I've been with the bomb-disposal section of a national police force. Its technicians still walk up to suspect packages in a suit, and they want a tracked robot with an arm to go instead. They'd take about 40 a year, the first batch for trials with two squads.

It has to get through doorways of 760 mm clear width, and climb stairs and ramps of up to 40°. It should drive at 2.5 km/h or more. Their van has 1,600 mm of floor length and 1,500 mm of height for it, and the tail lift takes 450 kg.

The arm must lift 20 kg at full reach and 100 kg close in, about 0.4 m ahead of the tracks. They want to reach 1.6 m beyond the tracks and 2.5 m up (luggage racks), grip things up to 250 mm wide, and work to either side without turning the vehicle. The operator needs a view from 1.5 m above the floor.

Their disruptor hangs on two 10 mm pins, 132 mm apart. The robot should carry at least two other tools and fetch them itself.

It runs for four hours on a 24 V supply, which their vans can charge. Jammers are often on, so it must stay under control from 150 m away without radio. If the link drops or someone hits the stop, everything must halt and hold, whatever the software is doing. Expect rain, mud, and 50 °C in a parked van.

They'll pay about €250,000 each, so parts and labour have to stay under €100,000. Our maker is a sheet-metal and machining shop. It has €10,000 for moulds and patterns on the whole job, and six fitters.

The designer's answer:

**What the door, the stairs and the van leave me**

The door sets the width. I take 685 mm, which leaves 37 mm a side. Two tracks of 114 mm then leave a hull 380 mm wide. Wheels would be cheaper, but they drop between stair edges. My track lies on the floor for 838 mm, so on a 40° stair it always spans two edges, and its front rises at about 44° to an idler 245 mm up.

At 384 kg, a 40° slope asks for 384 × 9.81 × sin 40° = 2,421 N. The sprocket's working radius is 142 mm, so two drives of 130 N m push with 1,835 N all day, and at their peak of 300 N m with 4,230 N. Steep stairs are therefore short-time work. Each drive has only 182 mm to the hull's middle, too little for an 800 W motor in line with its gearbox. I use bevel-planetary gearmotors, whose motors stand upright in the stern.

The middle two of the four road wheels a side hang on sprung bell cranks and can rise 18 mm. The outer two are fixed, so the arm works from a base that doesn't sink. The track is a bought steel chain of 72 links, with a rubber cleat on each. That makes 5,760 identical cleats a year, so they get the one mould I spend tooling money on.

**Weight in the right place**

Four lead-gel blocks of 12 V and 85 Ah give 24 V and 4.1 kWh. Lithium would save weight but cost more, and here weight is useful. At full reach, 20 kg acts 2.05 m ahead of the front wheels' contact, which is 41 kg m. The batteries alone, 95 kg at 0.455 m behind it, give 43. I estimate the whole chassis at about 150 kg m, against 83 for load and arm together.

**An arm that reaches but still folds**

From the shoulder I have 775 mm of upper arm, 500 mm of forearm, 390 mm of telescope and 450 mm of wrist and gripper: 2,115 mm in all. A plain forearm of 890 mm would reach as far, but folded with its gripper straight it would stand some 320 mm ahead of the tracks and make the robot about 1,730 mm long, too much for the van. The forearm lies to the left of the upper arm, so the two fold past each other, and the wrist steps back to the middle.

I size the joints with the arm level and 20 kg in the jaws. The arm weighs about 46 kg by my estimate.

- **Shoulder:** the load gives 196 N × 2.09 m = 410 N m and the arm about 430, so 840. One cycloidal reducer of this size is rated at 550 N m. A matched pair, one on each side of the arm, gives 1,100. The motor's 7 N m becomes 7 × 2.5 × 141 × 0.8 = 1,970 N m, which the pair bears for short peaks.
- **Elbow:** about 420 N m against 450. This is the tightest joint.
- **Wrist pitch:** about 97 N m against 120.
- **Turret:** on level ground it needs little. The gearmotor's 120 N m through 63 and 19 teeth gives nearly 400 N m, and I rate it at 380.

For 100 kg, forearm and gripper hang straight down at 0.4 m ahead of the tracks. Elbow and wrist then carry almost no moment, and the shoulder sees about 940 N m. The telescope holds about 1,150 N on a self-locking Tr20 × 4 screw rated at 1,400 N. Hanging straight, the load's hook is only about 40 mm above the floor. To bring it to 500 mm, the forearm leans until the wrist is 0.33 m ahead of the elbow. The elbow then takes 981 N × 0.33 m = 324 N m and about 60 for the forearm, which is within its 450.

Someone will drive this arm into a door frame, so turret, shoulder, elbow and wrist pitch have slip clutches. At the shoulder's output a clutch would have to hold over 2,000 N m. On the input side, 1,410 N on two linings at a friction of 0.3 and a radius of 23 mm holds about 20 N m, and fits mostly inside the belt pulley. The price is that it slips late when the arm is pushed back, at about 3,500 N m. That is under the pair's momentary 4,120 N m, but the supplier must confirm that figure. The turret's clutch clamps its fixed gear with six spring stacks: 14,700 N × 0.3 × 2 × 62 mm = 550 N m.

The fingers ride on parallel links and open to 300 mm. They close with about 600 N. The two faces then hold 360 N by friction, enough for 20 kg but not for 100. Each finger has three 12 mm holes for a tool's pins. Heavy loads therefore hang on a hook, laser-cut from 15 mm steel, whose two 10 mm pins go in there as the jaws close on it. With 100 kg each finger takes 490 N. Even if one pin bears all of that, it bends at 35 MPa, and the hook's neck sees 30. The pull spreads each finger with only 13 N, against the 600 N that close them.

**What the shop can make without tooling**

Hull, turret, arm and forearm are welded mainly from laser-cut and bent 5052 sheet, with 8 mm hull sides and a 10 mm deck. Cast housings would need patterns that the budget doesn't cover. Welding distorts, so the bearing seats and dowel holes that matter are machined afterwards, and picked shims fill the 1 mm beside each shoulder drum. Most blocks and mounts are milled from 6061, gripper links and fingers from 7075. Axles are turned from 42CrMo4, wheels from acetal bar. The slide and mast are stock tube, sawn and drilled. Only the wrist cap and the mast bush are sintered from nylon powder, which needs no mould. Reducers, gearmotors, bearings, cameras, radio and amplifiers are bought, because six fitters can't also build gearboxes.

**Eyes, tools and the link**

A 60 mm square mast behind the stern carries radio and camera. Its 50 mm slide rises by 500 mm and puts the lens 1,700 mm above the floor. Drawn in, the mast is about 1,245 mm high. A magazine over the rear deck covers a reel with 200 m of fibre, for use under jamming, and has three tool holders that all point at the turret's axis. The hook for heavy loads hangs on its left side, held by one screw, and is set into the jaws by hand before the robot drives off. The disruptor's mount on the forearm is screwed and dowelled to a 12 mm pad, which a web ties into the frame.

Four cables rise through the turret's bore. It turns 205° each way, and torsion cable for 360° a metre then needs 0.57 m of free length. A hose leads on to the upper arm, hollow reducers pass the cables through elbow and wrist, and an energy chain inside the slide follows the telescope.

The stop button, the computer's watchdog relay and a separate link relay sit in the coils' circuit of a contactor and a brake relay. Any one of them cuts the drives and closes the brakes. With the watchdog alone, a lost link would first have to be noticed by the computer. The link relay listens for a changing code from the console, by radio or fibre, through a network switch that runs without software. A hung computer can't make that code. The relay opens 0.5 s after the last one, in which the robot rolls 0.4 m at full speed. Telescope and mast hold by their screws.

On the logic supply, the cameras' small pan and tilt servos and the disruptor's firing unit would stay live after a stop. The servos' enable and the firing unit hang on the brakes' supply instead, so the stop cuts them too and leaves the picture on.

**Building and servicing it**

The welded frames are machined and coated first. Then come track drives, wheels and chains, then batteries through the rear hatch, trays and lid. The turret goes on with its bearing and slew drive, then mast and magazine. The arm is built on the bench and lowered between the turret's cheeks, and the covers close last. Three bolts free each sprocket for towing. The front electronics tray slides back to the hatch, and gripper and motor come off forward with the wrist still shut.

**Check against the brief**

- **Door, 760 mm:** met, 685 mm.
- **Van and lift:** met. About 1,440 mm long with the idlers fully out, about 1,340 mm high over the arm's camera with mast and arm down, 384 kg, against 1,600 mm, 1,500 mm and 450 kg.
- **Speed:** met, 2.9 km/h against 2.5.
- **40° stairs and ramps:** the peak thrust is enough. Motor heat and tipping, with the arm carried forward, are to be tested, once the supplier says how long each drive may give 172 N m and the centre of gravity's height is worked out. A ramp also asks the cleats for a friction of tan 40° = 0.84, which isn't shown and must be measured, also wet.
- **Reach:** met, 1.8 m ahead of the tracks and 2.8 m up, against 1.6 and 2.5.
- **20 kg at full reach:** not shown. The elbow's 420 of 450 N m rests on an estimated weight, so the forearm must be weighed before release, and lightened if it's too heavy. On a side slope beyond about 23° the turret's rated torque no longer turns it, and beyond about 33° its clutch can slip. The slope limits must cover both.
- **100 kg close in:** met on level ground by calculation, with the hook up to 0.5 m above the floor. 100 kg × 0.65 m and about 24 kg m of arm tip it forward, against 150. The bare jaws don't carry it, so the hook must be set in beforehand.
- **Grip and view:** met, with 300 mm and 1,700 mm, against 250 and 1,500.
- **Tools:** it carries three; fetching them is to be tested.
- **Work to either side:** met on level ground, 205° each way. With 20 kg at full reach, load and arm tip with about 75 kg m over the track's edge; the other 338 kg × 0.34 m hold 115. On a side slope, a load held far out downhill can tip the robot. A tilt sensor beside the computer is there to let the controller stop arm and tracks before that point. The limits for it are missing for now: how far out each load may go has to be worked out before release, and it costs reach on slopes.
- **Disruptor:** its pins fit; recoil is to be tested, after the squads have given its force and the mount is worked out for it.
- **Four hours:** to be tested. The batteries allow about 1 kW on average, less what lead loses at this rate. The vans charge them through a 25 A fuse, so 170 Ah take 7 hours or more; the squads must say whether that will do.
- **150 m without radio:** met, 200 m of fibre.
- **Stop and hold:** to be tested, also with the computer hung. On 40° each track's brake must hold 172 N m, which its supplier has yet to confirm. Neither the button nor the link relay needs the computer's software. Whether the cameras' servos hold once their enable is cut is to be tested too.
- **Rain, mud and heat:** to be tested. Three joint encoders lie in the open and rely on potting.
- **Cost:** not costed. Parts, labour and mould must be priced before release, and the hours of six fitters worked out for 40 robots a year. Lead batteries, stock sections, welded sheet and a single mould serve it.

Besides tipping on slopes, one weakness stays with the software. With the gripper close to the turret's axis, the turret can push harder sideways than the forearm should bear before its clutch slips, so the controller must limit the current there. The gripper may push with no more than the clutch allows at full reach, 2.3 m from the axis: 550 N m / 2.3 m = 240 N. The model still lacks this limit and the tipping limits.

design.py (build123d, millimetres) builds the pieces and their assembly, and ends with product, the parts list, where each made piece names the folder of its shop programs. Its other words: bodies: what moves as one, the first standing still; joins: how the copies of a body hold; joints: a tree, each at 0 in the pose drawn; stops: copies that meet at the end of a range; loops: pins that close a linkage; couples: gears, screws, belts and cables; rolls: how it runs on the floor; springs: their two ends; cables: drawn only; order: each copy with the way it comes from, and how far; show: about six seconds of the product at work; along: threaded on before the wire is fixed; yearly: how many are made in a year; spec: the ratings, loads, sizes and flows of such a product; drives: what moves each axis; tools: tool points with their payload. Part 1 of 6:

FILE: design.py
"""Tracked bomb disposal robot with a six-axis arm, a tool magazine and a telescopic camera mast."""

from collections import namedtuple
from contextlib import contextmanager
from math import acos, asin, atan, atan2, cos, degrees, dist, hypot, pi, radians, sin, sqrt, tan

from build123d import *

# The turret's axis is at x = 0, the nose points to -x, and the robot's right side is +y.


def both(size, about=0):
    return about - size, about + size


def grid(xs, ys):
    return [(x, y) for x in xs for y in ys]


def polar(radius, angle, about=(0, 0)):
    return about[0] + radius * cos(radians(angle)), about[1] + radius * sin(radians(angle))


def circle_of(count, diameter, start=0, about=(0, 0)):
    return [polar(diameter / 2, start + 360 * k / count, about) for k in range(count)]


def shifted(points, by):
    return [(p[0] + by[0], p[1] + by[1], *p[2:]) for p in points]


def facing(origin, normal, x_dir=None):
    return Plane(origin, x_dir=x_dir, z_dir=normal).location


def on_flange(a, b, along, across=0):
    """A frame on the outside of a bent strip, on the flat from corner a to corner b: x along it, z outward."""
    way = (Vector(*b[:2]) - Vector(*a[:2])).normalized()
    return facing(Vector(*a[:2], across) + way * along, (way.Y, -way.X, 0), way)


# Standards: ISO 261 pitches, ISO 273 holes, ISO 4762, 7380 and 10642 heads, DIN 6885 keys, DIN 471 circlips
PITCH = {3: 0.5, 4: 0.7, 5: 0.8, 6: 1, 8: 1.25, 10: 1.5, 12: 1.75}
FINE = 1.5
CLEAR = {3: 3.4, 4: 4.5, 5: 5.5, 6: 6.6, 8: 9, 10: 11}
CAP_HEAD = {3: (5.5, 2.5), 4: (7, 3), 5: (8.5, 4), 6: (10, 5), 8: (13, 6), 10: (16, 8)}  # diameter, key
SMALL_KEY = {3: 2, 4: 2.5, 5: 3, 6: 4, 8: 5}
WASHERS = {6: (6.4, 12, 1.6), 10: (10.5, 20, 2)}  # ISO 7089
KEYS = {12: (4, 4, 1.8), 17: (5, 5, 2.3), 20: (6, 4, 1.8), 30: (8, 7, 3.3)}  # shaft: width, height, depth in the hub
SPLINE, SPLINE_SHAFT_D = (6, 23, 28, 6), 30  # ISO 14: splines, minor and major diameter, width
SPLINE_FLOOR = SPLINE[2] / 2 + 0.1  # in the hub, which is centred on the minor diameter
SPLINE_RIB_W, SPLINE_WAY_W = SPLINE[3] - 0.05, SPLINE[3] + 0.04  # ISO 14's widths: d10 on the shaft, H11 in the hub
CIRCLIPS = {12: (11.5, 1, 3.3, 1.8, 1.7, 3.4, 3.3), 17: (16.2, 1, 3.8, 2.3, 1.7, 3.7, 3.4), 20: (19, 1.2, 4, 2.6, 2, 4, 3.6), 50: (47, 2, 6.9, 5.1, 2.5, 5, 6.3)}
BEARINGS = {"6001": (12, 17.1, 28, 8), "6003": (17, 22.8, 35, 10), "6201": (12, 18.4, 32, 10), "6204": (20, 28.6, 47, 14), "6810": (50, 56, 65, 7)}
LEAD = 0.5  # lead-in chamfer
SLIP, PRESS, SNUG = 0.06, 0.04, 0.01  # play of a running fit; interference of a press fit, and of a ball bearing or keyed hub
PUSH = 0.03  # play of a journal that goes in by hand, where a press would load bearings; keys, circlips or a nut hold it
ACETAL_PRESS = 0.005  # of a bearing's diameter: its seat in acetal still grips at 60 C
SHRINK = 0.09  # interference of an encoder's aluminium rotor, which goes warm onto steel and still grips at 60 C
RUBBER_PRESS = 0.4  # interference of a small boot, sleeve or grommet
PIN_D, PIN_EYE, BACKLASH = 8, 8.03, 0.15  # a dowel is pressed into the one and turns in the other
PIN_GRIP = 0.02  # a seat is reamed so far under size where nothing else keeps its dowel in
SMALL_PIN_D, END_WASHER_T, END_GAP = 6, 3, 0.5  # a shaft ends so far inside its hub, so that the end washer clamps the hub
DIAMOND_PINS = {6: (8, 8), 8: (8, 10), 12: (18, 12)}  # diameter: lengths of the pressed shank and of the head
CENTRE = [(0, 0)]

# Hull, in side view (x, z)
HULL_Y, HULL_T, BELLY_T = 190, 8, 5
HOLD_Y = HULL_Y - HULL_T
DECK_Z, DECK_T, DECK_Y = 380, 10, 205
NOSE_X, STERN_X, BELLY_Z, BROW_X = -343, 690, 95, -290
HULL_LINE = [(BROW_X, DECK_Z - DECK_T), (NOSE_X, 316, 8), (NOSE_X, 174, 8), (-270, BELLY_Z, 8), (STERN_X, BELLY_Z, 75), (STERN_X, DECK_Z - DECK_T)]
SIDE_RAIL_X, SIDE_RAIL = (-142, 680), (15, 45)
BUMPER_Z = 228
FRONT_HATCH, REAR_HATCH = (-135, 125), (200, 640)
LID_X, LID_T = (180, 656), 4
LID_SCREWS = grid((230, 320, 410, 500, 590), both(194)) + grid((190, 648), (-120, 0, 120))
DECK_BLOCKS, DECK_BLOCK_SCREWS, DECK_PIN_D, DECK_PIN_Z = grid([-185], both(185)), grid(both(12), [0]), 8.2, 16
DECK_LUG_Y, DECK_LUG_T = 169, 12
STERN_SOCKETS, STOP_BUTTON, STERN_LAMP = [(-145, 325), (-145, 275), (-100, 275)], (-25, 325), (-105, 340)  # (y, z)
STERN_PLATE, STERN_PLATE_T, STERN_PLATE_SCREWS, PLATE_GLANDS = (38, 285), 3, grid(both(27), both(38)), grid([0], (22, -22))
STERN_GLANDS = shifted(PLATE_GLANDS, STERN_PLATE)
MAIN_SWITCH, SWITCH_D, SWITCH_SCREWS, BATTERY_VENT = (-25, 258), 36, grid([0], both(27)), (150, 318)

# Running gear; a wheel's z runs outboard from the middle of the track
TRACK_Y = 285
LINK_PITCH, TRACK_W, LINK_T, LINK_GAP, LINKS = 38.1, 114.3, 3, 1.5, 72  # pitch and width of ISO 4348 slats
PIN_INSET, CLEAT_H, GUIDE_PINS = 4, 13, grid([0], both(22))
TRACK_T = LINK_T + CLEAT_H
WHEEL_D, ROLLER_D, WHEEL_W = 174, 95, 100
ROAD_WHEELS = [(x, TRACK_T + WHEEL_D / 2) for x in (380, 182, -28, -226)]
FIXED_WHEELS, SPRUNG_WHEELS = ROAD_WHEELS[::3], ROAD_WHEELS[1:3]
ROLLER, IDLER_Z = (213, 281), 245
WHEEL_CAP_D, ROLLER_CAP_D, CAP_T = 78, 36, 6
AXLE_D, AXLE_SHOULDER, AXLE_GROOVE, AXLE_END, BUSH_D, STOP_PIN_D = 20, -46, 28, 33, 23, 12
PIVOT_SHANK, STOP_PIN_SHANK = 30, 20
SPROCKET_TEETH, SPROCKET_D, RING_T, RING_BORE, DRUM_HALF = 47, 289, 6, 170, 30  # the chain takes every second gap
SPROCKET_R = LINK_PITCH / 2 / tan(2 * pi / SPROCKET_TEETH)  # to the line between two pins
SPROCKET = (ROAD_WHEELS[-1][0] + 22 * LINK_PITCH, TRACK_T + PIN_INSET + SPROCKET_R)
RING_SCREWS, HUB_BOLTS, HUB_SCREWS = circle_of(6, 200), circle_of(3, 200, 90), circle_of(12, 76)
HUB_SEAT, HUB_RIM, HUB_FACE = DRUM_HALF + RING_T, 9, 57.5
DRIVE_SCREWS, DRIVE_PILOT = circle_of(6, 104), 80
TRACK_SPLINE, SHAFT_SOCKET_END = (10, 56), -43  # 43 mm of flank bear 60 MPa at the peak of 300 N m
TAPER_BACKS, TAPER_W, DRIVE_SEAL_Z = (-61, -35), 19, -14  # 32008 bearings
RAIL_T, AXLE_FLANGE_T, STUB_SCREWS, ROLLER_SCREWS = 12, 9, circle_of(4, 52, 45), circle_of(3, 36, 90)
CRANK_WHEEL, CRANK_TIP, SPRING_ANCHOR = (82, -62), (48, 87), (174, 5)  # from the crank's pivot
CRANK_PIVOTS = [(x - CRANK_WHEEL[0], z - CRANK_WHEEL[1]) for x, z in SPRUNG_WHEELS]
CRANK_Y, CRANK_T, CRANK_SWING, CRANK_STOP_R = 214.5, 21.8, 12, 42
PIVOT_GROOVE = CRANK_Y + CRANK_T / 2 + 1.6
CRANK_ANGLE, CRANK_TIP_ANGLE = (degrees(atan2(z, x)) for x, z in (CRANK_WHEEL, CRANK_TIP))
STOP_PINS = [polar(CRANK_STOP_R, CRANK_ANGLE, pivot) for pivot in CRANK_PIVOTS]
WHEEL_SPRING_D, WHEEL_SPRING_WIRE, WHEEL_SPRING_FREE = 22, 3.5, 138
HOOK_REACH = (PIN_D + WHEEL_SPRING_WIRE) / 2
WHEEL_SPRING_L = round(dist(CRANK_TIP, SPRING_ANCHOR) + 2 * HOOK_REACH, 2)
GUIDE_X, GUIDE_H, GUIDE_T, SLIDER_H, SLIDER_T = (-335, -147), 90, 30, 44, 22
GUIDE_SCREWS = grid(range(-298, -150, 35), both(35))
SLIDER_HEAD, TENSION_BOLTS, TENSION_BOLT_X, TENSION_BOLT_L, SLIDER_STOP_X = (-404, -390), grid(both(34), [11]), -436, 110, -245
TAKE_UP, RECOIL = 23, 4  # the bolts push the idler out by one link's worth of wear; their tips bottom in the guide when it gives
DIE_SPRING_D, DIE_SPRING_BORE, DIE_SPRING_FREE, DIE_SPRING_L = 20, 10.4, 44, 36.5  # a pair gives 1,680 N; the rated pull in reverse asks 1,570

# Batteries and electronics in the hull
# The batteries are sold at +/-2 mm. Three leaves lie between any two; with one less or one more the bay takes 262 x 171 or 258 x 167, and the straps any height.
BATTERY, LEAF_T, LEAVES, BAY_X = (260, 169, 210), 4, 3, 229
BATTERY_GAP = LEAVES * LEAF_T
BATTERY_ROWS, BATTERY_COLUMNS = both((BATTERY[0] + BATTERY_GAP) / 2, BAY_X), both((BATTERY[1] + BATTERY_GAP) / 2)
BATTERIES, BATTERY_RAIL, BATTERY_RAIL_Z = grid(BATTERY_ROWS, BATTERY_COLUMNS), (6, 20), 200
BAY_Y = HOLD_Y - BATTERY_RAIL[0]
TERMINALS, TERMINAL_D, TERMINAL_H, BOOT_D, BOOT_H = grid(both(95), [52]), 18, 1, 24, 14  # minus, plus
LUG_T, LUG_W, LUG_BARREL, LUG_L, TERMINAL_FUSE_L = 3, 12, 13, 34, 54
HEADROOM, LINER_T, LINER = 22, 1.5, (290, 336, 8)  # the boots of the tallest battery stay 4.5 mm under the trays' insulating liners
STRAP_W, STRAP_T, STRAP_Y, STRAP_BAR = 35, 2, 68, 12
PAN_T, PAN_TOP, TRAY_T = 3, 160, 5
PAN_X = both(BATTERY[0] + BATTERY_GAP / 2 + STRAP_T + PAN_T, BAY_X)
SPACER_W, PACKER_W, LEAF_PLAY = BAY_Y - BATTERY_GAP / 2, PAN_X[1] - PAN_T - BAY_X, 0.4
PAN_LINE = [(PAN_X[0], PAN_TOP), *[(x, BELLY_Z + BELLY_T, 4) for x in PAN_X], (PAN_X[1], PAN_TOP)]
BATTERY_Z = BELLY_Z + BELLY_T + PAN_T
BATTERY_TOP = BATTERY_Z + BATTERY[2]
TRAY_Z = BATTERY_TOP + HEADROOM
LEDGE_X, LEDGE = (-130, 535), (12, 15)
FRONT_TRAY_SCREWS, REAR_TRAY_SCREWS = grid([215], both(HOLD_Y - 6)), grid((250, 460), both(HOLD_Y - 6))
FRONT_TRAY_X, REAR_TRAY_X, KEEPER, KEEPER_PLAY, KEEPER_RAMP = (LEDGE_X[0] + 2, 234), (240, LEDGE_X[1]), 10, 0.6, (12, 5)
AMPLIFIER_SCREWS, AMPLIFIERS = grid(both(52), both(30)), grid([460], both(82))
CONTACTOR, MINUS_BAR, CHOPPER, FOOT_T, FOOT_SCREWS = (380, 0), (490, 150), (290, 110), 4, grid(both(34), [0])
FUSES = {"Main fuse": (480, 0), "Arm fuse": (290, 0), "Logic fuse": (290, 60), "Mast fuse": (290, -60), "Charge fuse": (490, -145)}
COMPUTER, COMPUTER_H, COMPUTER_SCREWS = (-82, 0), 28, grid(both(30), both(82))
LINK_RELAY, TILT_SENSOR, TRAY_UNIT_SCREWS = (-106, -128), (-113, 128), grid([0], both(28))
BOARD, BOARD_T, BOARD_SCREWS, STANDOFF_H = (96, 60), 1.6, grid(both(43), both(25)), 8
POWER_SIZE, POWER_SCREWS = (96, 84), grid(both(43), both(37))
POWER_BOARD, HULL_DRIVER = (100, 90), (100, -82)

# Slewing joint
BASE_SCREWS = grid(range(-140, 141, 70), both(191))
BASE_TOP, SLEW_Z, SLEW_H, SLEW_RING_D = 396, 399, 28, 276
SLEW_BORE, SLEW_D, SLEW_INNER, SLEW_OUTER = 115, 240, circle_of(12, 139), circle_of(12, 217, 15)
TURRET_Z, FLOOR_T, FLOOR_BORE, SLEW_ENCODER_D = 432, 12, 192, 180
WELD_STOCK = 1  # on faces that are milled after welding; bores have twice as much a side
FLOOR_Z, RING_SEAT_Z, RING_SEAT_D = TURRET_Z + FLOOR_T, TURRET_Z + WELD_STOCK, SLEW_RING_D + 2
SLEW_MODULE, SLEW_TEETH, SLEW_GEAR_Z, SLEW_GEAR_T, SLEW_SPIGOT, SLEW_LINING_T = 2.5, (63, 19), 448, 20, 100, 2
SLEW_CLAMP_Z, SLEW_CLAMP_SCREWS = SLEW_GEAR_Z + SLEW_GEAR_T + SLEW_LINING_T, circle_of(6, 80, 30)
# Six stacks of discs lie on seated shoulder screws, so that no turn of a screw sets them. At a friction of 0.3 the turret slips at 550 N m,
# and at 525 N m after 0.3 mm of wear; its drive's peak is 500.
SLEW_CLAMP_T, SLEW_DISCS, SLEW_DISC_FITTED, SPRING_SCREW = 8, 15, 1.38, (10, 30, 8)
GEAR_SEAT_TOP = SLEW_CLAMP_Z + SLEW_CLAMP_T + SLEW_DISCS * SLEW_DISC_FITTED - SPRING_SCREW[1]
SLEW_PINION = (SLEW_MODULE * sum(SLEW_TEETH) / 2, 0)
SLEW_PINION_T, SLEW_PILOT = 22, 60
STOOL_H, STOOL_SCREWS, STOOL_DOWELS, SLEW_MOTOR_SCREWS = 46, grid((-3, 34), both(52)), grid([16], both(50)), circle_of(4, 77, 45)
SLEW_SPLINE = [FLOOR_Z + STOOL_H - SLEW_GEAR_Z - short for short in (SLEW_PINION_T, END_GAP)]  # its flanks bear 65 MPa when the clutch slips

# Turret, in side view (x, z)
SHOULDER, DRUM_R = (-182, 690), 80
DRUM_ROOM = 2 * DRUM_R + 2
TURRET_X, TURRET_Y, CHEEK_Y = (-113, 183), 200, 85
WALL_T, WRAP_T, FRAME_T, COVER_T, FRONT_T, HOOD_T = 10, 4, 6, 3, 6, 3
WRAP_Y = (CHEEK_Y + WALL_T, TURRET_Y - COVER_T - FRAME_T)
CHIN_Z, CHEEK_PEAK, HOOD_Z = SHOULDER[1] - DRUM_R, (125, 742), 602
ROOF_SLOPE = asin(DRUM_R / dist(SHOULDER, CHEEK_PEAK)) - atan2(CHEEK_PEAK[1] - SHOULDER[1], CHEEK_PEAK[0] - SHOULDER[0])
DRUM_CROWN = (SHOULDER[0] - DRUM_R, SHOULDER[1] + DRUM_R * tan(pi / 4 + ROOF_SLOPE / 2))
CHEEK_LINE = [(TURRET_X[1], FLOOR_Z), (TURRET_X[1], 641, 6), (*CHEEK_PEAK, 6), (*DRUM_CROWN, DRUM_R - WRAP_T),
              (DRUM_CROWN[0], CHIN_Z, DRUM_R - WRAP_T), (TURRET_X[0] + FRONT_T, CHIN_Z)]
CHEEK_ROOF = on_flange(CHEEK_PEAK, DRUM_CROWN, 0)
HOOD_LINE = [(283, FLOOR_Z + 0.5), (283, 576, 5), (232, HOOD_Z, 5), (TURRET_X[0], HOOD_Z)]
HOOD_TOP_SCREWS, HOOD_BACK_SCREWS, HOOD_GLAND = grid([205], both(90)), grid((470, 550), both(90)), (54, 64)
HOSE_D, HOSE_THREAD, HOSE_BEND, HOSE_MOUTH = 18, 25, 24, (40, 28)  # an elbow's mouth lies so far along and off its wall
HOSE_SLANT, HOSE_LOOP = -35, (362, 756)  # 730 mm long: the shoulder's far end asks 675, and at its near end the loop keeps a radius of 56
COVER_SCREWS = [(175, 440), (34, 440), (-105, 440), (175, 530), (-105, 530), (175, 618), (-107, 615), (119, 734), (-32, 748),
                *[polar(DRUM_R - 8, a, SHOULDER) for a in (90, 180, 270)]]
LAMP_LINE, LAMP_WINDOW = [(-107, 598), (-88, 482, 4), (-107, 482)], (485, 588)
LAMP_FACE = on_flange(*LAMP_LINE[:2], 56)
LAMPS, LAMP_SCREWS, DRIVE_CAMERA_SCREWS, LAMP_PANEL_SCREWS = grid([0], both(51)), circle_of(4, 44), circle_of(2, 38), grid([29], both(10))
MICROPHONES, MICROPHONE_SCREWS, FRONT_SOCKET = grid(both(162), [576]), circle_of(4, 30, 45), (-122, 560)  # (y, z)
SPEAKER, SPEAKER_SCREWS, TURRET_SOCKET = (110, 538), grid(both(47), both(47)), (115, 614)
REAR_CAMERA_AT, REAR_CAMERA_GLAND, ANTENNA_AT, ROOF_SCREWS = 100, (-18, 56), 222, grid([0], both(36))
TURRET_AMPLIFIER, TURRET_DRIVER, SIGNAL_HUB, CHEEK_PORTS = (105, 545), (40, 665), (75, 660), [(0, 545), (150, 480)]
FUSE_BLOCK = (0, 474)

# Shoulder reducers, slip clutches and belts
SHOULDER_RATIO, REDUCER_D, REDUCER_PILOT, CARRIER_D, HUB_Y, CARRIER_Y, DRUM_Y = 141, 158, 118, 105, 20, 66, 42
REDUCER_SCREWS, CARRIER_SCREWS, DRUM_SCREWS = circle_of(12, 145, 15), circle_of(6, 70), circle_of(8, 118, 22.5)
SHIM_T, DRUM_DOWEL_D, DRUM_DOWEL_L, DRUM_DOWELS, DRUM_LEAD = 1, 12, 30, circle_of(2, 126, 90), (70, 0)
CARRIER_DOWELS, CARRIER_DOWEL_DEPTH, HUB_DOWELS = circle_of(3, 80, 30), 13, circle_of(4, 142)  # without friction they bear 220 and 130 MPa in shear when the clutch slips
DRUM_END = CHEEK_Y - SHIM_T
BEARING_KEEPERS, KEEPER_ROOM = circle_of(2, 47, 90), 70  # washers over the outer ring of the shaft's bearing, and the hole round them
INPUT_D, MOTOR_SHAFT_D, MOTOR_SHOULDER_D, SHOULDER_GEARBOX = 17, 12, 15, (76, 62)
SHOULDER_MOTOR_Y = WRAP_Y[0] + SHOULDER_GEARBOX[1]
SHOULDER_BELT_Y = SHOULDER_MOTOR_Y + 9
SHOULDER_KEYS, KEY_L = (-50, 28, SHOULDER_BELT_Y - 11), 22
BELT_PITCH, BELT_T, PULLEY_W, PULLEY_TEETH = 5, 1.75, 12, (60, 24)  # HTD 5M
PULLEY_R = [teeth * BELT_PITCH / (2 * pi) - 0.57 for teeth in PULLEY_TEETH]
GROOVE_D, GROOVE_DEPTH, PULLEY_BLANK_D = 3.4, 2.2, 99  # a large pulley's grooves are drilled in its blank, and open as the rim is cut to size
GROOVES = circle_of(PULLEY_TEETH[0], 2 * (PULLEY_R[0] - GROOVE_DEPTH) + GROOVE_D)
MOTOR_SLIDE = 3  # each way in its slots: in to lay the belt on, out to tension it
# Each clutch has three disc springs in series (thickness, free and fitted height, N), half pressed, so that its nut can add a quarter to the force.
# At a friction of 0.3 and a reducer's efficiency of 0.8, in N m:   shoulder   elbow   wrist
#   the drive's peak                                                    2,000     620     240
#   lifted when new                                                     2,240     730     285
#   lifted after 0.3 mm of wear                                         2,060     655     255
#   slips when driven back                                              3,500   1,150     450
#   the reducer's momentary limit                                   2 x 2,060   1,225     610
BeltDrive = namedtuple("BeltDrive", "belt teeth width pulley pinion hub spring disc")
BELT_DRIVES = {
    "Shoulder": BeltDrive("Shoulder belt", 100, 25, "Shoulder pulley", "Shoulder motor pulley", "Clutch hub", "Clutch spring", (1.5, 3.1, 2.3, 1410)),
    "Elbow": BeltDrive("Long belt", 100, 9, "Clutch pulley", "Motor pulley", "Hollow clutch hub", "Elbow clutch spring", (1.1, 2.4, 1.8, 460)),
    "Wrist": BeltDrive("Short belt", 80, 9, "Clutch pulley", "Motor pulley", "Hollow clutch hub", "Wrist clutch spring", (1, 2.2, 1.65, 320)),
}
CLUTCH_D, CLUTCH_SLEEVE, CLUTCH_FLATS, CLUTCH_WEB, LINING_T, CLUTCH_Z = 60, 30, 26, (3, 8), 1.5, (-16.5, 12.5)
CLUTCH_PLATE_T, CLUTCH_DISCS, SHOULDER_MOTOR_SCREWS = 4, 3, grid(both(48), both(28))
CLIP_END, INPUT_COLLAR_D, INPUT_COLLAR_IN = 2.8, 24, 3  # a shaft stands so far out of its clutch hub, for the circlip; a hollow one has a collar behind the hub

ARM_RISE, TELESCOPE_OUT, WRIST_DIP, LINK_SPREAD, MAST_OUT = 20.7, 45, 25, 2, 445
ELBOW_OPEN = 3  # from stowed, where its 220 degrees begin
UNFOLDED = {"shoulder": 70, "elbow": 160}  # upright, the arm clears the mast and itself; elsewhere the controller keeps the links apart

# Hollow cycloidal reducers with their angle gearmotors; z runs from the flange's seat to the output
Reducer = namedtuple("Reducer", "flange screws pins body depth output height bolts bolt dowels lead wall gearbox motor ratio")
ELBOW = Reducer(133, circle_of(12, 120, 15), circle_of(2, 122, 60) + circle_of(2, 122, 120), 108, 36, 86, 18, circle_of(6, 64), 8, circle_of(6, 64, 30), (60, 0), 8, (64, 44), (42, 190), 141)
WRIST = Reducer(110, circle_of(8, 98, 22.5), circle_of(2, 98, 90), 86, 27, 68, 16, circle_of(6, 50), 6, circle_of(2, 50, 90), (49, 0), 10, (44, 36), (34, 155), 79)
FLANGE_T, HOLLOW_D, CENTRE_TUBE, DOWEL_DEPTH = 8, 20, (10.4, 12), 12
FOREARM_DOWELS, WRIST_MOTOR_SEAT = ELBOW.dowels[::2], 3.4

# Upper arm: x from the shoulder to the elbow, y across its depth, z toward the left
UPPER_ARM, ARM_R, ARM_ROOT, ARM_COVER_T = 775, 68, 50, 8
ARM_INSIDE = (-36, 32)
ARM_LINE = [(ARM_ROOT, -ARM_R), *[(UPPER_ARM + ARM_R, y, ARM_R - WRAP_T) for y in both(ARM_R)], (ARM_ROOT, ARM_R)]
ARM_COVER_SCREWS = grid(range(UPPER_ARM - 8 * 82, UPPER_ARM + 1, 82), both(54)) + [polar(54, a, (UPPER_ARM, 0)) for a in both(30)]
ARM_COVER_FIELD, ARM_COVER_STEP = [(ARM_ROOT, 60), (UPPER_ARM + 10, 60), (UPPER_ARM + 53, 30)], 1
ARM_RAIL_X, ARM_RAIL_Z, ARM_RAIL_T, ARM_RAIL_SCREWS = (90, 760), -14, 6, grid(range(120, 741, 205), [0])
ARM_BUFFERS, ARM_GLAND = grid((237, 272, 307), [0]), (134, 35)
RAIL_CAP_X, RAIL_CAP_H, RAIL_CAP_SCREWS = (22, 110), 11, grid([100], both(10))

# Forearm: x forward from the elbow, y up, z toward the right
FOREARM, STROKE, FOREARM_Z, TUBE, TUBE_X, TUBE_T = 500, 390, -103, (120, 90), (250, 405), 4
FOREARM_RIGHT, FOREARM_LEFT = FOREARM_Z + TUBE[1] / 2, FOREARM_Z - TUBE[1] / 2
TUBE_BAND_X, TUBE_BAND_T = (263, 284), 2
FOREARM_WALL_T, FOREARM_FRAME_T, FOREARM_COVER_T = 12, 5, 2
FOREARM_WALL_PROUD = 4  # of the guide tube, toward the elbow
FOREARM_FACE = FOREARM_RIGHT + FOREARM_WALL_PROUD
FOREARM_INSIDE = (FOREARM_LEFT + FOREARM_COVER_T + FOREARM_FRAME_T, FOREARM_FACE - FOREARM_WALL_T)
FOREARM_BACK, FOREARM_TOP = -258, 165
ROOF_LINE = [(TUBE_X[0], TUBE[0] / 2), (128, TUBE[0] / 2, 6), (70, FOREARM_TOP, 6), (FOREARM_BACK, FOREARM_TOP)]
KEEL_LINE = [(FOREARM_BACK, FOREARM_TOP - WRAP_T), (FOREARM_BACK, 40, 6), (-193, -TUBE[0] / 2, 6), (TUBE_X[0], -TUBE[0] / 2)]
FOREARM_SCREWS = [(242, 52), (122, 52), (64, 157), (-92, 157), (-250, 157), (-250, 43), (-188, -52), (-50, -52), (100, -52), (242, -52)]
FOREARM_PANEL = on_flange(*ROOF_LINE[1:3], 0, FOREARM_Z)
PANEL_PARTS = [("Socket", (26, 0)), ("Socket", (60, -18)), ("Socket", (60, 18)), ("Status lamp", (92, 0))]
BACK_SOCKET, SIDE_SOCKET = (110, FOREARM_Z), (-160, -12)
FIRING_POSTS = grid((26, 88), both(24))
TOOL_MOUNT, TOOL_MOUNT_T, TOOL_MOUNT_GAP = (100, 23), 22, 0.5  # it is screwed and dowelled to a pad of the frame, and stands clear of the cover
MOUNT_PAD, MOUNT_PAD_T, TOOL_MOUNT_SCREWS, TOOL_MOUNT_DOWELS = (96, 36, 8), 12, grid(both(37), both(9)), grid(both(21), [0])
MOUNT_PAD_PROUD = MOUNT_PAD_T - FOREARM_FRAME_T - FOREARM_COVER_T
CAMERA_SHOE_X, CAMERA_SHOE_H, CAMERA_SHOE_SCREWS = -205, 22, grid(both(12), both(20))

# Telescope, drawn in
SLIDE, SLIDE_X = (100, 70), (-135, 445)
PLUG = [size - 2 * TUBE_T - 0.2 for size in SLIDE]
SLIDE_PLAY = 0.5  # between opposite pads: the two stock tubes and the pads scatter by 0.42
PAD, PAD_X, PAD_SCREWS = (150, 60, (TUBE[0] - SLIDE[0] - SLIDE_PLAY) / 2 - TUBE_T), sum(TUBE_X) / 2, grid(both(55), [0])
INSERT_D, INSERT_L, COLLAR_PIN_D = 8, 5, 4
TAIL_L, TAIL_SCREWS = 30, grid([SLIDE_X[0] + 22], both(20))
SCREW_Y, NUT_D, NUT_T, NUT_SCREWS = 26, 30, 10, grid(both(10), both(23))
NUT_FLOAT, NUT_END_PLAY, NUT_SLEEVE = 2, 0.3, (4.3, 7, 6)  # the nut floats on four sleeves, so that the pads guide the slide and the screw only pushes it
WIPER_GRIP = 0.6  # its opening is so much smaller than the slide
BULKHEAD_X, BULKHEAD_SCREWS = SLIDE_X[0] - NUT_T - 30, [(-14, 8), (-14, 22), (24, 15)]
FEED_MODULE, FEED_TEETH, FEED_GEAR_T, FEED_PITCH = 1.5, 45, 14, 4
FEED_MOTOR, FEED_PILOT, FEED_MOTOR_SCREWS = (FEED_MODULE * FEED_TEETH, 0), 28, circle_of(4, 42, 45)
FOREARM_DRIVER, FEED_SEAT = (24, 102), BEARINGS["6201"][2] - SNUG
FOREARM_UNITS, UNIT_SCREWS = {"Forearm switch": (-132, 143), "Firing unit": (-56, 143)}, grid(both(31), [0])
DUCT_W, DUCT_DEPTH, DUCT_KNEE, DUCT_MOUTH = 14, 6.5, 32, (8, 35)  # in the wall: it takes the elbow's cables past the slide
DUCT_LEG = Pos(0, DUCT_KNEE) * Rot(0, 0, 30)
CHAIN_RAIL_LINE, CHAIN_RAIL_Y, CHAIN_RAIL_T = [(-196, 0), (-168, 0, 3), (-144, 8, 3), (290, 8)], -23, 3
CHAIN_RAIL_SCREWS = grid((-190, -179), [0])

# Wrist head: the forearm's axes about the pitch axis
HEAD_X, HEAD_Z, HEAD_COVER_T, NECK_X = (SLIDE_X[1] - FOREARM, 62), both(SLIDE[1] / 2, FOREARM_Z), 11, -125
HEAD_SCREWS, NECK_SCREWS = grid([-46], both(51)) + grid([43], both(45)), grid((-80, -112), both(14, FOREARM_Z))
WRIST_BELT_ANGLE = 6

# Wrist body: z along the gripper from the pitch axis, x toward the right
ROLL_Y, BODY_X, BODY_H, BARREL_X, BARREL_R = 12, (-64, 42), 110, 30, 41  # the roll axis meets the pitch axis
BODY_Z, BODY_FLANGE_T, NECK_Z, CAP_END, BARREL_END = (-50, 62), 8, 83, -148, -192
BODY_SCREWS, FLANGE_EARS, PITCH_HUB, PITCH_HUB_SCREWS = grid((-54, 32), both(46)), grid([47.5], both(43)), (72, 20), both(23)
FLANGE_SCREWS, FLANGE_DOWELS, ROLL_PILOT = grid((-32, 10), both(46)), grid([-11], both(46)), 24
ROTOR_STUB, COUPLING_D, COUPLING_L, COUPLING_GRIP = 12, 16, 30, 10  # a rubber sleeve turns the slip ring, and bends between its two grips
ROLL_MODULE, ROLL_TEETH, ROLL_GEAR_Z, ROLL_GEAR_T, ROLL_BEARINGS = 1.5, (35, 19), -47, 14, (20, 68)
ROLL_MOTOR, ROLL_MOTOR_SCREWS, SLIP_RING_SCREWS = (ROLL_MODULE * sum(ROLL_TEETH) / 2, 0), circle_of(4, 35, 45), circle_of(3, 30, 60)
SPINDLE_SCREWS, ROLL_GEAR_BORE, ROLL_SEAL_D, ROLL_SEAT = grid(both(31), both(11.5)), 30, 70, BEARINGS["6810"][2] - SNUG
BRIDGE_Z, BRIDGE_SCREWS, BRIDGE_SEAT, GRIP_MOTOR_SCREWS = (17.5, 27.5), grid([0], both(25)), 16 - 2 * SNUG, circle_of(4, 28, 45)

# Gripper: x along it from the pitch axis, y across the jaws, z up
PALM_X, PALM_GAP, PALM_T, FINGERTIP = (92, 222), 36, 10, 450
OUTER_PIVOT, INNER_PIVOT, LINK_L, OPENING, JAW_Y = (131, 50), (171, 28), 165, 300, 38
FINGER_PIN = (INNER_PIVOT[0] - OUTER_PIVOT[0], INNER_PIVOT[1] - OUTER_PIVOT[1])
FINGER_L, FINGER_H, TONGUE_H, JAW_T = FINGERTIP - OUTER_PIVOT[0] - LINK_L, 40, 14, 4
LINK_H, LEVER_H, CROSSHEAD_L, CROSSHEAD_PIN = PALM_GAP - 0.4, 20, 16, 18
CROSSHEAD_NOSE_L, CROSSHEAD_NOSE_W = 20, 19
WAY_W, WAY_DEPTH, WAY_PLAY = 12, 3, 0.2  # the crosshead runs in a way of each palm plate, so that a force on one finger doesn't bend the screw
LINK_ANGLES = [degrees(asin((JAW_Y + gap / 2 - OUTER_PIVOT[1]) / LINK_L)) for gap in (0, OPENING)]
LINK_MIDDLE = sum(LINK_ANGLES) / 2
OVERTRAVEL = 1  # of the crosshead past shut jaws, for the play of the pins
PALM_SCREWS = grid([PALM_X[0] + 6], (-40, -22, 22, 40)) + grid((190, 212), [0])
JAW_SCREWS, FINGER_CAP_SCREWS, COUPLING_SCREWS = grid((114, 140), both(13)), grid((68, 90), both(7)), grid([71], both(15))
COUPLING_HOLES, FINGER_SEAM, JAW_X = grid((62, 80, 98), [0]), 106, (108, 148)
HAND_CAMERA_X, HAND_CAMERA_SCREWS = 185, grid((-72, -48), both(24))

# Tool magazine over the fibre reel, in side view (x, z)
MAGAZINE_Z, MAGAZINE_Y, MAGAZINE_T, PLATE_T, SHELF_Z, MAGAZINE_BACK = 398, 170, 3, 6, 517, 680
MAGAZINE_LINE = [(610, SHELF_Z), (610, 581, 4), (474, 644, 4), (368, 544, 4), (368, MAGAZINE_Z)]
PEGS, PEG_D, LOCK_BLOCK, LOCK_PIN_Z = grid((372, 636), both(188)), 16, (34, 32, 40), 26
FOOT_X, MAGAZINE_SCREWS, FOOT_EYES = (415, 575), grid((438, 552), [13]), grid((462, 528), [13])
REEL, REEL_SCREWS = (490, 0), grid(both(70), both(135))
HOLDER_SLOPE, HOLDER_SEAT, HOLDER_SPAN, HOLDER_T, HOLDER_BUFFER_H = 36, (134, 18), 150, 12, 30
HOLDERS = [Pos(x, y) * Rot(0, 0, degrees(atan2(y, x))) * Pos(0, across)  # each bracket's heel; every holder points at the turret's axis
           for x, y in (*grid([566], both(202)), (622, 0)) for across in both(24)]
HOLDER_SCREWS, HOLDER_LAND = (45, 95), 24
HOLDER_FOOT = HOLDER_SEAT[1] + HOLDER_LAND / 2 * sin(radians(HOLDER_SLOPE))
HOOK_AT, HOOK_T, HOOK_PIN = (350, 476), 15, (10, 35)  # the load hook hangs on the magazine's side by its pins

# Mast, drawn in
MAST, MAST_TUBE, MAST_SLIDE, MAST_T, MAST_STROKE = (785, 168), 60, 50, 3, 500
MAST_Z, MAST_SLIDE_Z, MAST_STEP_Z = (150, 985), (236, 1036), 190
MAST_TUBE_SCREWS = grid(both(14), [335])
COLLAR_SCREWS, MAST_LEAD, MAST_DRAIN = grid([674], (110, 160)), (-19, -19), (19, 19)
MAST_HEAD_T, MAST_PLUG, MAST_SCREW_Z, RADIO_PLATE_SCREWS = 18, 36, -12, grid(both(12), [-26])
RADIO_PLATE_T, RADIO, RADIO_SCREWS = 8, (88, -18), grid(both(30), both(48))
ANTENNA_STEPS = [(13, 0, 16), (16, 16, 38), (10, 38, 66), *[(12, z, z + 3) for z in range(40, 65, 5)], (14, 66, 104), (13, 104, 105), (14, 105, 165)]  # diameter, from, to

# Pan and tilt cameras: x ahead, z up
CAMERA_SCREWS, CAMERA_BASE_H, CAMERA_TILT_Z = grid(both(30), both(30)), 30, 146

# Features. "on" names the axis that a feature runs along; its points lie in the other two coordinates.
AXES = {"x": Vector(1, 0, 0), "y": Vector(0, 1, 0), "z": Vector(0, 0, 1)}
THREADS = []  # those of the piece last modelled


def spot(on, point, height):
    a, b = point[:2]
    return Vector({"x": (height, a, b), "y": (a, height, b), "z": (a, b, height)}[on])


def rect(x0, x1, y0, y1, r=0):
    return [(x0, y0, r), (x1, y0, r), (x1, y1, r), (x0, y1, r)]


def centred(length, width, r=0):
    return rect(*both(length / 2), *both(width / 2), r)


def symmetric(half):
    """A whole outline from the half that lies above the x axis."""
    return [*half, *[(p[0], -p[1], *p[2:]) for p in reversed(half)]]


def outline(corners, height=0, on="z"):
    """A sketch through corners (a, b) or (a, b, radius)."""
    points, runs = [spot(on, c, height) for c in corners], []
    for k, (corner, here) in enumerate(zip(corners, points)):
        radius = corner[2] if len(corner) > 2 else 0
        if not radius:
            runs.append([here])
            continue
        back, ahead = (points[k - 1] - here).normalized(), (points[(k + 1) % len(points)] - here).normalized()
        half = acos(back.dot(ahead)) / 2
        crown = here + (back + ahead).normalized() * (radius / sin(half) - radius)
        runs.append([here + back * (radius / tan(half)), crown, here + ahead * (radius / tan(half))])
    edges = []
    for run, following in zip(runs, runs[1:] + runs[:1]):
        if len(run) == 3:
            edges.append(Edge.make_three_point_arc(*run))
        if (following[0] - run[-1]).length > 1e-6:
            edges.append(Edge.make_line(run[-1], following[0]))
    return Face(Wire(edges))


def pad(corners, start, end, on="z", mode=Mode.ADD):
    extrude(outline(corners, min(start, end), on), amount=abs(end - start), dir=AXES[on], mode=mode)


def pocket(corners, start, end, on="z"):
    pad(corners, start, end, on, Mode.SUBTRACT)


def bent(line, thickness):
    """The section of a bent strip. Its metal lies left of the line; a corner's third number is its inside radius."""
    near, far = [], []
    headings = [atan2(b[1] - a[1], b[0] - a[0]) for a, b in zip(line, line[1:])]
    for corner, before, after in zip(line, headings[:1] + headings, headings + headings[-1:]):
        turn = (after - before + pi) % (2 * pi) - pi
        radii = (corner[2] + thickness, corner[2])[:: 1 if turn > 0 else -1] if abs(turn) > 1e-6 else (0, 0)
        near.append((*corner[:2], radii[0]))
        far.append((*polar(thickness / cos(turn / 2), degrees(before + turn / 2) + 90, corner), radii[1]))
    return near + far[::-1]


def half_section(steps):
    """The sketch of a round piece from (diameter, z) or (diameter, z, chamfer)."""
    points, corners = [Vector(s[0] / 2, s[1]) for s in steps], []
    for k, (step, here) in enumerate(zip(steps, points)):
        neighbours = points[k - 1], points[(k + 1) % len(points)]
        corners += [here + (n - here).normalized() * step[2] for n in neighbours] if len(step) > 2 else [here]
    return outline([(c.X, c.Y) for c in corners], 0, "y")


def turned(*steps):
    revolve(half_section(steps), Axis.Z)


def cylinders(diameter, start, end, at, on):
    return [Solid.make_cylinder(diameter / 2, abs(end - start), Plane(spot(on, p, min(start, end)), z_dir=AXES[on])) for p in at]


def boss(diameter, start, end, at=CENTRE, on="z"):
    add(cylinders(diameter, start, end, at, on))


def drill(diameter, start, end, at=CENTRE, on="z", frame=Location()):
    add([frame * hole for hole in cylinders(diameter, start, end, at, on)], mode=Mode.SUBTRACT)


def thread(size, start, end, at=CENTRE, on="z", male=False, frame=Location()):
    for point in at:
        ends = [[round(v, 3) for v in (frame * Pos(spot(on, point, h))).position] for h in (start, end)]
        THREADS.append({"male": male, "d": size, "pitch": PITCH.get(size, FINE), "from": ends[0], "to": ends[1]})


def tap(size, mouth, end, at=CENTRE, on="z", blind=False, frame=Location()):
    """Tapped holes. The core of a blind one runs three pitches past the thread."""
    drill(size, mouth, end, at, on, frame)
    thread(size, mouth, end, at, on, frame=frame)
    if blind:
        drill(size - PITCH[size], mouth, end + 3 * PITCH[size] * (1 if end > mouth else -1), at, on, frame)


def bevel(diameter, width, mouth, toward, at=CENTRE, on="z"):
    """A chamfer of 45 degrees at the mouth of holes."""
    way = AXES[on] * (1 if toward > mouth else -1)
    add([Solid.make_cone(diameter / 2 + width, diameter / 2, width, Plane(spot(on, p, mouth), z_dir=way)) for p in at], mode=Mode.SUBTRACT)


def seat(diameter, mouth, end, at=CENTRE, on="z"):
    """A bore that fits, with its lead-in."""
    drill(diameter, mouth, end, at, on)
    bevel(diameter, LEAD, mouth, end, at, on)


def countersink(size, mouth, end, at=CENTRE, on="z"):
    drill(CLEAR[size], mouth, end, at, on)
    bevel(CLEAR[size], (2.24 * size - CLEAR[size]) / 2, mouth, end, at, on)


def counterbore(size, mouth, floor, end, at=CENTRE, on="z"):
    drill(CLEAR[size], mouth, end, at, on)
    drill(CAP_HEAD[size][0] + 1, mouth, floor, at, on)


def motor_slots(width, start, end, at):
    for place in at:
        pocket(shifted(centred(width + 2 * MOTOR_SLIDE, width, width / 2), place), start, end)


def keyway(shaft, start, end):
    width, _, depth = KEYS[shaft]
    pocket(rect(0, shaft / 2 + depth, *both(width / 2)), start, end)


def key_outline(shaft, start, end):
    width = KEYS[shaft][0]
    return rect(*both(width / 2), start, end, width / 2)


def key_heights(shaft):
    """How far a parallel key's bottom and top lie from the shaft's axis."""
    _, height, depth = KEYS[shaft]
    top = shaft / 2 + depth - 0.3
    return top - height, top


def fitted_key(shaft, start, end):
    """The key that a bought shaft comes with."""
    pad(key_outline(shaft, start, end), *key_heights(shaft), "x")


def key_seat(shaft, start, end):
    pocket(key_outline(shaft, start, end), key_heights(shaft)[0], shaft, "x")


def splines(start, end, reach, width, mode):
    count = SPLINE[0]
    rib = Solid.extrude(outline(rect(0, reach, *both(width / 2)), start), (0, 0, end - start))
    add([Rot(0, 0, 360 * k / count) * rib for k in range(count)], mode=mode)


def spline_ways(start, end):
    splines(start, end, SPLINE_FLOOR, SPLINE_WAY_W, Mode.SUBTRACT)


def hexagon(flats):
    return circle_of(6, flats / cos(radians(30)))


def cut_teeth(module, teeth, start, end):
    """The gaps of a spur gear with 20 degree involutes; a tooth lies on +x."""
    pitch_r = module * teeth / 2
    base_r, root_r, tip_r = pitch_r * cos(radians(20)), pitch_r - 1.25 * module, pitch_r + 1.2 * module

    def flank(radius, side):
        roll = acos(min(base_r / radius, 1))
        half_gap = (pi * module / 2 + BACKLASH) / (2 * pitch_r) + tan(roll) - roll - tan(radians(20)) + radians(20)
        return Vector(*polar(radius, 180 / teeth + side * degrees(half_gap)), start)

    low = max(base_r, root_r)
    edges = [Edge.make_line(flank(r, -1), flank(r, 1)) for r in (root_r, tip_r)]
    for side in both(1):
        edges.append(Edge.make_three_point_arc(*[flank(r, side) for r in (low, (low + tip_r) / 2, tip_r)]))
        if low > root_r:
            edges.append(Edge.make_line(flank(root_r, side), flank(low, side)))
    gap = Solid.extrude(Face(Wire(edges)), (0, 0, end - start))
    add([Rot(0, 0, 360 * k / teeth) * gap for k in range(teeth)], mode=Mode.SUBTRACT)


# Standard parts


def make_cap_screw(size, length):
    head, key = CAP_HEAD[size]
    with BuildPart() as screw:
        turned((0, -length), (size, -length, size / 10), (size, 0), (head, 0), (head, size, size / 12), (0, size))
        pocket(hexagon(key), 0.45 * size, size)
    return screw.part


def make_button_screw(size, length):
    with BuildPart() as screw:
        turned((0, -length), (size, -length, size / 10), (size, 0), (1.9 * size, 0), (1.9 * size, 0.08 * size),
               (1.72 * size, 0.22 * size), (0.76 * size, 0.55 * size), (0, 0.55 * size))
        pocket(hexagon(SMALL_KEY[size]), 0.2 * size, size)
    return screw.part


def make_countersunk_screw(size, length):
    with BuildPart() as screw:
        turned((0, -length), (size, -length, size / 10), (size, -0.62 * size), (2.24 * size, 0), (0, 0))
        pocket(hexagon(SMALL_KEY[size]), -0.44 * size, 0)
    return screw.part


def make_hexagon_bolt(size, length):
    with BuildPart() as bolt:
        turned((0, -length), (size, -length, 0.6), (size, 0), (0, 0))
        pad(hexagon(1.6 * size), 0, 0.64 * size)
    return bolt.part


def make_nut(size, flats, height):
    with BuildPart() as nut:
        pad(hexagon(flats), 0, height)
        tap(size, 0, height)
    return nut.part


def make_slotted_nut(size, outside, height):
    with BuildPart() as nut:
        boss(outside, 0, height)
        with PolarLocations(outside / 2, 4):
            Box(4, 5, 2 * height, mode=Mode.SUBTRACT)
        tap(size, 0, height)
    return nut.part


def make_dowel(diameter, length):
    with BuildPart() as pin:
        turned((0, 0), (diameter, 0, LEAD), (diameter, length, LEAD), (0, length))
    return pin.part


def make_diamond_pin(diameter):
    """Its head bears on two lands, toward y. Toward x it may stand 0.12 mm off the centre of its hole."""
    shank, length, land = DIAMOND_PINS[diameter][0], sum(DIAMOND_PINS[diameter]), diameter / 4
    with BuildPart() as pin:
        turned((0, 0), (diameter + PRESS, 0, LEAD), (diameter + PRESS, shank), (diameter - SLIP, shank), (diameter - SLIP, length, LEAD), (0, length))
        for way in both(1):
            pocket([(way * diameter / 3, 0), *symmetric([(way * land / 2, diameter / 2), (way * diameter, diameter / 2)])], shank, length)
    return pin.part


def make_ring(bore, outside, height):
    with BuildPart() as ring:
        turned((bore, 0), (outside, 0), (outside, height), (bore, height))
    return ring.part


def make_inner_ring(number):
    bore, race, _, width = BEARINGS[number]
    return make_ring(bore, race, width)


def make_outer_ring(number):
    _, race, outside, width = BEARINGS[number]
    return make_ring(race + 0.1, outside, width)


def make_circlip(shaft):
    groove, thickness, lug, back, hole, wide, gap = CIRCLIPS[shaft]
    inner, across = groove / 2, (gap + wide) / 2
    with BuildPart() as clip:
        with BuildSketch() as flat:
            with Locations((0, 0.2 * back)):
                Circle(inner + 0.8 * back)
            with Locations(*grid(both(across), [-0.6 * inner])):
                Rectangle(wide, inner + lug, align=(Align.CENTER, Align.MAX))
            Circle(inner + lug, mode=Mode.INTERSECT)
            Circle(inner, mode=Mode.SUBTRACT)
            Rectangle(gap, inner + 2 * lug, align=(Align.CENTER, Align.MAX), mode=Mode.SUBTRACT)
            fillet(flat.vertices(), 0.15 * back)
            with Locations(*grid(both(across), [-sqrt((inner + lug - hole) ** 2 - across**2)])):
                Circle(hole / 2, mode=Mode.SUBTRACT)
        extrude(amount=thickness)
    return clip.part


def circlip_groove(shaft, face, way=1):
    groove, thickness, *_ = CIRCLIPS[shaft]
    beyond = face + way * (thickness + 0.1)
    revolve(half_section([(groove, face), (shaft + 1, face), (shaft + 1, beyond), (groove, beyond)]), Axis.Z, mode=Mode.SUBTRACT)


def make_key(shaft, length):
    with BuildPart() as key:
        fitted_key(shaft, 0, length)
    return key.part

def make_disc_springs(bore, outside, thickness, height, count):
    """A stack in series, as it is fitted: the discs meet in turn at their bores and at their rims."""
    lap = 0.02
    with BuildPart() as stack:
        for k in range(count):
            wide, narrow = (outside, bore)[:: -1 if k % 2 else 1]
            low, high = k * height - lap * (k > 0), (k + 1) * height
            turned((wide, low), (wide, low + thickness), (narrow, high), (narrow, high - thickness))
    return stack.part


def make_end_washer(outside):
    with BuildPart() as washer:
        turned((0, 0), (outside, 0), (outside, END_WASHER_T, LEAD), (0, END_WASHER_T))
        countersink(4, END_WASHER_T, 0)
    return washer.part


def make_lip_seal(shaft, outside, width):
    with BuildPart() as seal:
        turned((shaft, 2), (shaft + 4, 2), (shaft + 4, width - 2), (outside - 4, width - 2), (outside - 4, 0),
               (outside, 0), (outside, width), (shaft + 1, width), (shaft, 4))
    return seal.part


# Hull


def make_hull_side():
    with BuildPart() as side:
        pad([(*c[:2], c[2] + BELLY_T) if len(c) > 2 else c for c in HULL_LINE], 0, HULL_T)
        drill(DRIVE_PILOT + 0.4, 0, HULL_T, [SPROCKET])
        drill(PIVOT_SHANK, 0, HULL_T, CRANK_PIVOTS)
        drill(STOP_PIN_SHANK, 0, HULL_T, STOP_PINS)
        drill(CLEAR[8], 0, HULL_T, shifted(DRIVE_SCREWS, SPROCKET))
        tap(6, HULL_T, 0, shifted(ROLLER_SCREWS, ROLLER) + shifted(GUIDE_SCREWS, (0, IDLER_Z)))
    return side.part


def make_hull_belly():
    with BuildPart() as belly:
        pad(bent(HULL_LINE, BELLY_T), *both(HOLD_Y))
        for diameter, holes in ((16.4, [*STERN_SOCKETS, STERN_LAMP, *STERN_GLANDS, BATTERY_VENT]), (22.3, [STOP_BUTTON]), (SWITCH_D + 0.5, [MAIN_SWITCH])):
            drill(diameter, STERN_X - BELLY_T, STERN_X, [(z, -y) for y, z in holes], "x")
        tap(5, STERN_X, STERN_X - BELLY_T, [(z, -y) for y, z in shifted(SWITCH_SCREWS, MAIN_SWITCH) + shifted(STERN_PLATE_SCREWS, STERN_PLATE)], "x")
    return belly.part


def make_stern_plate():
    with BuildPart() as plate:
        pad(centred(70, 92, 4), 0, STERN_PLATE_T)
        drill(16.4, 0, STERN_PLATE_T, PLATE_GLANDS)
        drill(CLEAR[5], 0, STERN_PLATE_T, STERN_PLATE_SCREWS)
    return plate.part


def make_deck():
    with BuildPart() as deck:
        pad(rect(BROW_X, STERN_X, *both(DECK_Y), 10), 0, DECK_T)
        for hatch in (FRONT_HATCH, REAR_HATCH):
            pocket(rect(*hatch, *both(HOLD_Y), 6), 0, DECK_T)
        tap(8, DECK_T, 0, BASE_SCREWS + COLLAR_SCREWS)
        tap(5, DECK_T, 0, LID_SCREWS + [p for block in DECK_BLOCKS for p in shifted(DECK_BLOCK_SCREWS, block)])
    return deck.part


def make_side_rail():
    with BuildPart() as rail:
        pad(centred(*SIDE_RAIL), *SIDE_RAIL_X, "x")
    return rail.part


def make_axle_rail():
    (rear, _), (front, _) = FIXED_WHEELS
    with BuildPart() as rail:
        pad([(front - 40, 196, 6), (front - 40, 64, 30), (front + 32, 64, 20), (front + 62, BELLY_Z + 8, 20), (rear - 62, BELLY_Z + 8, 20),
             (rear - 32, 64, 20), (rear + 40, 64, 30), (rear + 40, BELLY_Z + 8, 6), (520, BELLY_Z + 8, 6), (520, 196, 6)], 0, RAIL_T)
        drill(20.4, 0, RAIL_T, FIXED_WHEELS)
        tap(8, RAIL_T, 0, [p for wheel in FIXED_WHEELS for p in shifted(STUB_SCREWS, wheel)])
        drill(PIVOT_SHANK, 0, RAIL_T, CRANK_PIVOTS)
        tap(6, RAIL_T, 0, shifted(CRANK_PIVOTS, SPRING_ANCHOR))
        drill(STOP_PIN_SHANK, 0, RAIL_T, STOP_PINS)
    return rail.part


def make_bumper():
    with BuildPart() as bar:
        pad(symmetric([(0, 186), (-12, 186), (-12, 48, 20), (-52, 22, 20)]), 0, 30)
        drill(22, 0, 30, [(-29, 0)])  # towing eye
    return bar.part


def make_ledge():
    with BuildPart() as ledge:
        pad(centred(*LEDGE), *LEDGE_X, "x")
        tap(5, LEDGE[1] / 2, LEDGE[1] / 2 - 10, [(x, 0) for x, y in FRONT_TRAY_SCREWS + REAR_TRAY_SCREWS if y > 0], blind=True)
    return ledge.part


def make_battery_pan():
    with BuildPart() as pan:
        pad(bent(PAN_LINE, PAN_T), *both(BAY_Y))
        for y in both(STRAP_Y):
            pocket(rect(PAN_TOP - STRAP_BAR - 2 * STRAP_T, PAN_TOP - STRAP_BAR, *both(STRAP_W / 2 + 2, y), 1), *PAN_X, "x")
    return pan.part


def make_battery_rail():
    with BuildPart() as rail:
        pad(centred(*BATTERY_RAIL), *PAN_X, "x")
    return rail.part


def battery_leaf(width):
    """The tongue, by which it is drawn, reaches up to the tray's liner."""
    with BuildPart() as leaf:
        pad(rect(*both(width / 2), 0, BATTERY[2] - 4, 5), 0, LEAF_T)
        pad(rect(width / 2 - 60, width / 2 - 30, 0, BATTERY[2] + HEADROOM - LINER_T - LEAF_PLAY, 5), 0, LEAF_T)
        pocket(rect(*both(width / 2 - 30), 35, BATTERY[2] - 35, 20), 0, LEAF_T)
    return leaf.part


def make_battery_spacer():
    return battery_leaf(SPACER_W - LEAF_PLAY)


def make_battery_packer():
    return battery_leaf(PACKER_W - LEAF_PLAY)


def make_battery_strap():
    """It is looped through both ends of the pan, and draws a front and a rear battery together and down."""
    front, rear = PAN_X[0] + PAN_T, PAN_X[1] - PAN_T
    with BuildPart() as strap:
        pad([(front, PAN_TOP - STRAP_BAR), *[(x, BATTERY_TOP + STRAP_T, STRAP_T) for x in (front, rear)], (rear, PAN_TOP - STRAP_BAR)], *both(STRAP_W / 2))
        pocket(rect(front + STRAP_T, rear - STRAP_T, 0, BATTERY_TOP), *both(STRAP_W / 2))
        for wall in (PAN_X[0], rear):
            pad(rect(wall - STRAP_T, wall + PAN_T + STRAP_T, PAN_TOP - STRAP_BAR - STRAP_T, PAN_TOP + STRAP_T, STRAP_T), *both(STRAP_W / 2))
            pocket(rect(wall, wall + PAN_T, PAN_TOP - STRAP_BAR, PAN_TOP), *both(STRAP_W / 2))
        pad(rect(rear - 1, rear + 28, BATTERY_TOP - 115, BATTERY_TOP - 25, 8), *both(STRAP_W / 2 + 6))  # ratchet
    return strap.part


def make_tray_liner():
    with BuildPart() as liner:
        pad(centred(*LINER), 0, LINER_T)
    return liner.part


def make_tray_keeper():
    """A hook at the ledge's front end, which holds the front tray down. A ramp leads the tray in."""
    front, lip, foot, under = LEDGE_X[0] - KEEPER, FRONT_TRAY_X[0] + KEEPER, TRAY_Z - LEDGE[1], TRAY_Z + TRAY_T + KEEPER_PLAY
    mouth = lip + KEEPER_RAMP[0]
    with BuildPart() as keeper:
        pad([(front, foot), (LEDGE_X[0], foot), (LEDGE_X[0], under), (lip, under, 2), (mouth, under + KEEPER_RAMP[1], 2),
             (mouth, under + KEEPER, 2), (front, under + KEEPER, 2)], 0, KEEPER)
    return keeper.part


def make_front_tray():
    """A drawer that slides on the ledges to the rear hatch. The front batteries come out under it, with their leads on."""
    with BuildPart() as tray:
        pad(rect(*FRONT_TRAY_X, *both(HOLD_Y - 0.5), 3), 0, TRAY_T)
        drill(CLEAR[5], 0, TRAY_T, FRONT_TRAY_SCREWS)
        tap(4, TRAY_T, 0, shifted(COMPUTER_SCREWS, COMPUTER) + shifted(TRAY_UNIT_SCREWS, LINK_RELAY) + shifted(TRAY_UNIT_SCREWS, TILT_SENSOR))
        tap(3, TRAY_T, 0, shifted(POWER_SCREWS, POWER_BOARD) + shifted(BOARD_SCREWS, HULL_DRIVER))
    return tray.part


def make_rear_tray():
    with BuildPart() as tray:
        pad(rect(*REAR_TRAY_X, *both(HOLD_Y - 0.5), 8), 0, TRAY_T)
        drill(CLEAR[5], 0, TRAY_T, REAR_TRAY_SCREWS)
        tap(4, TRAY_T, 0, [p for unit in AMPLIFIERS for p in shifted(AMPLIFIER_SCREWS, unit)])
        tap(4, TRAY_T, 0, [p for unit in (CONTACTOR, MINUS_BAR, CHOPPER, *FUSES.values()) for p in shifted(FOOT_SCREWS, unit)])
    return tray.part


def make_service_lid():
    with BuildPart() as lid:
        pad(rect(*LID_X, *both(DECK_Y), 8), 0, LID_T)
        countersink(5, LID_T, 0, LID_SCREWS)
    return lid.part


def make_deck_block():
    with BuildPart() as block:
        pad(centred(44, 30, 2), 0, 28)
        counterbore(5, 28, 22, 0, DECK_BLOCK_SCREWS)
        drill(DECK_PIN_D, -15, 15, [(0, DECK_PIN_Z)], "y")  # for an accessory's lock pin
    return block.part


def make_deck_lug():
    with BuildPart() as lug:
        pad([(-14, 0), (27, 0), (27, 16, 2), (12, 28, 2), (-14, 28, 3)], 0, DECK_LUG_T)
        drill(DECK_PIN_D, 0, DECK_LUG_T, [(0, DECK_PIN_Z)])
    return lug.part
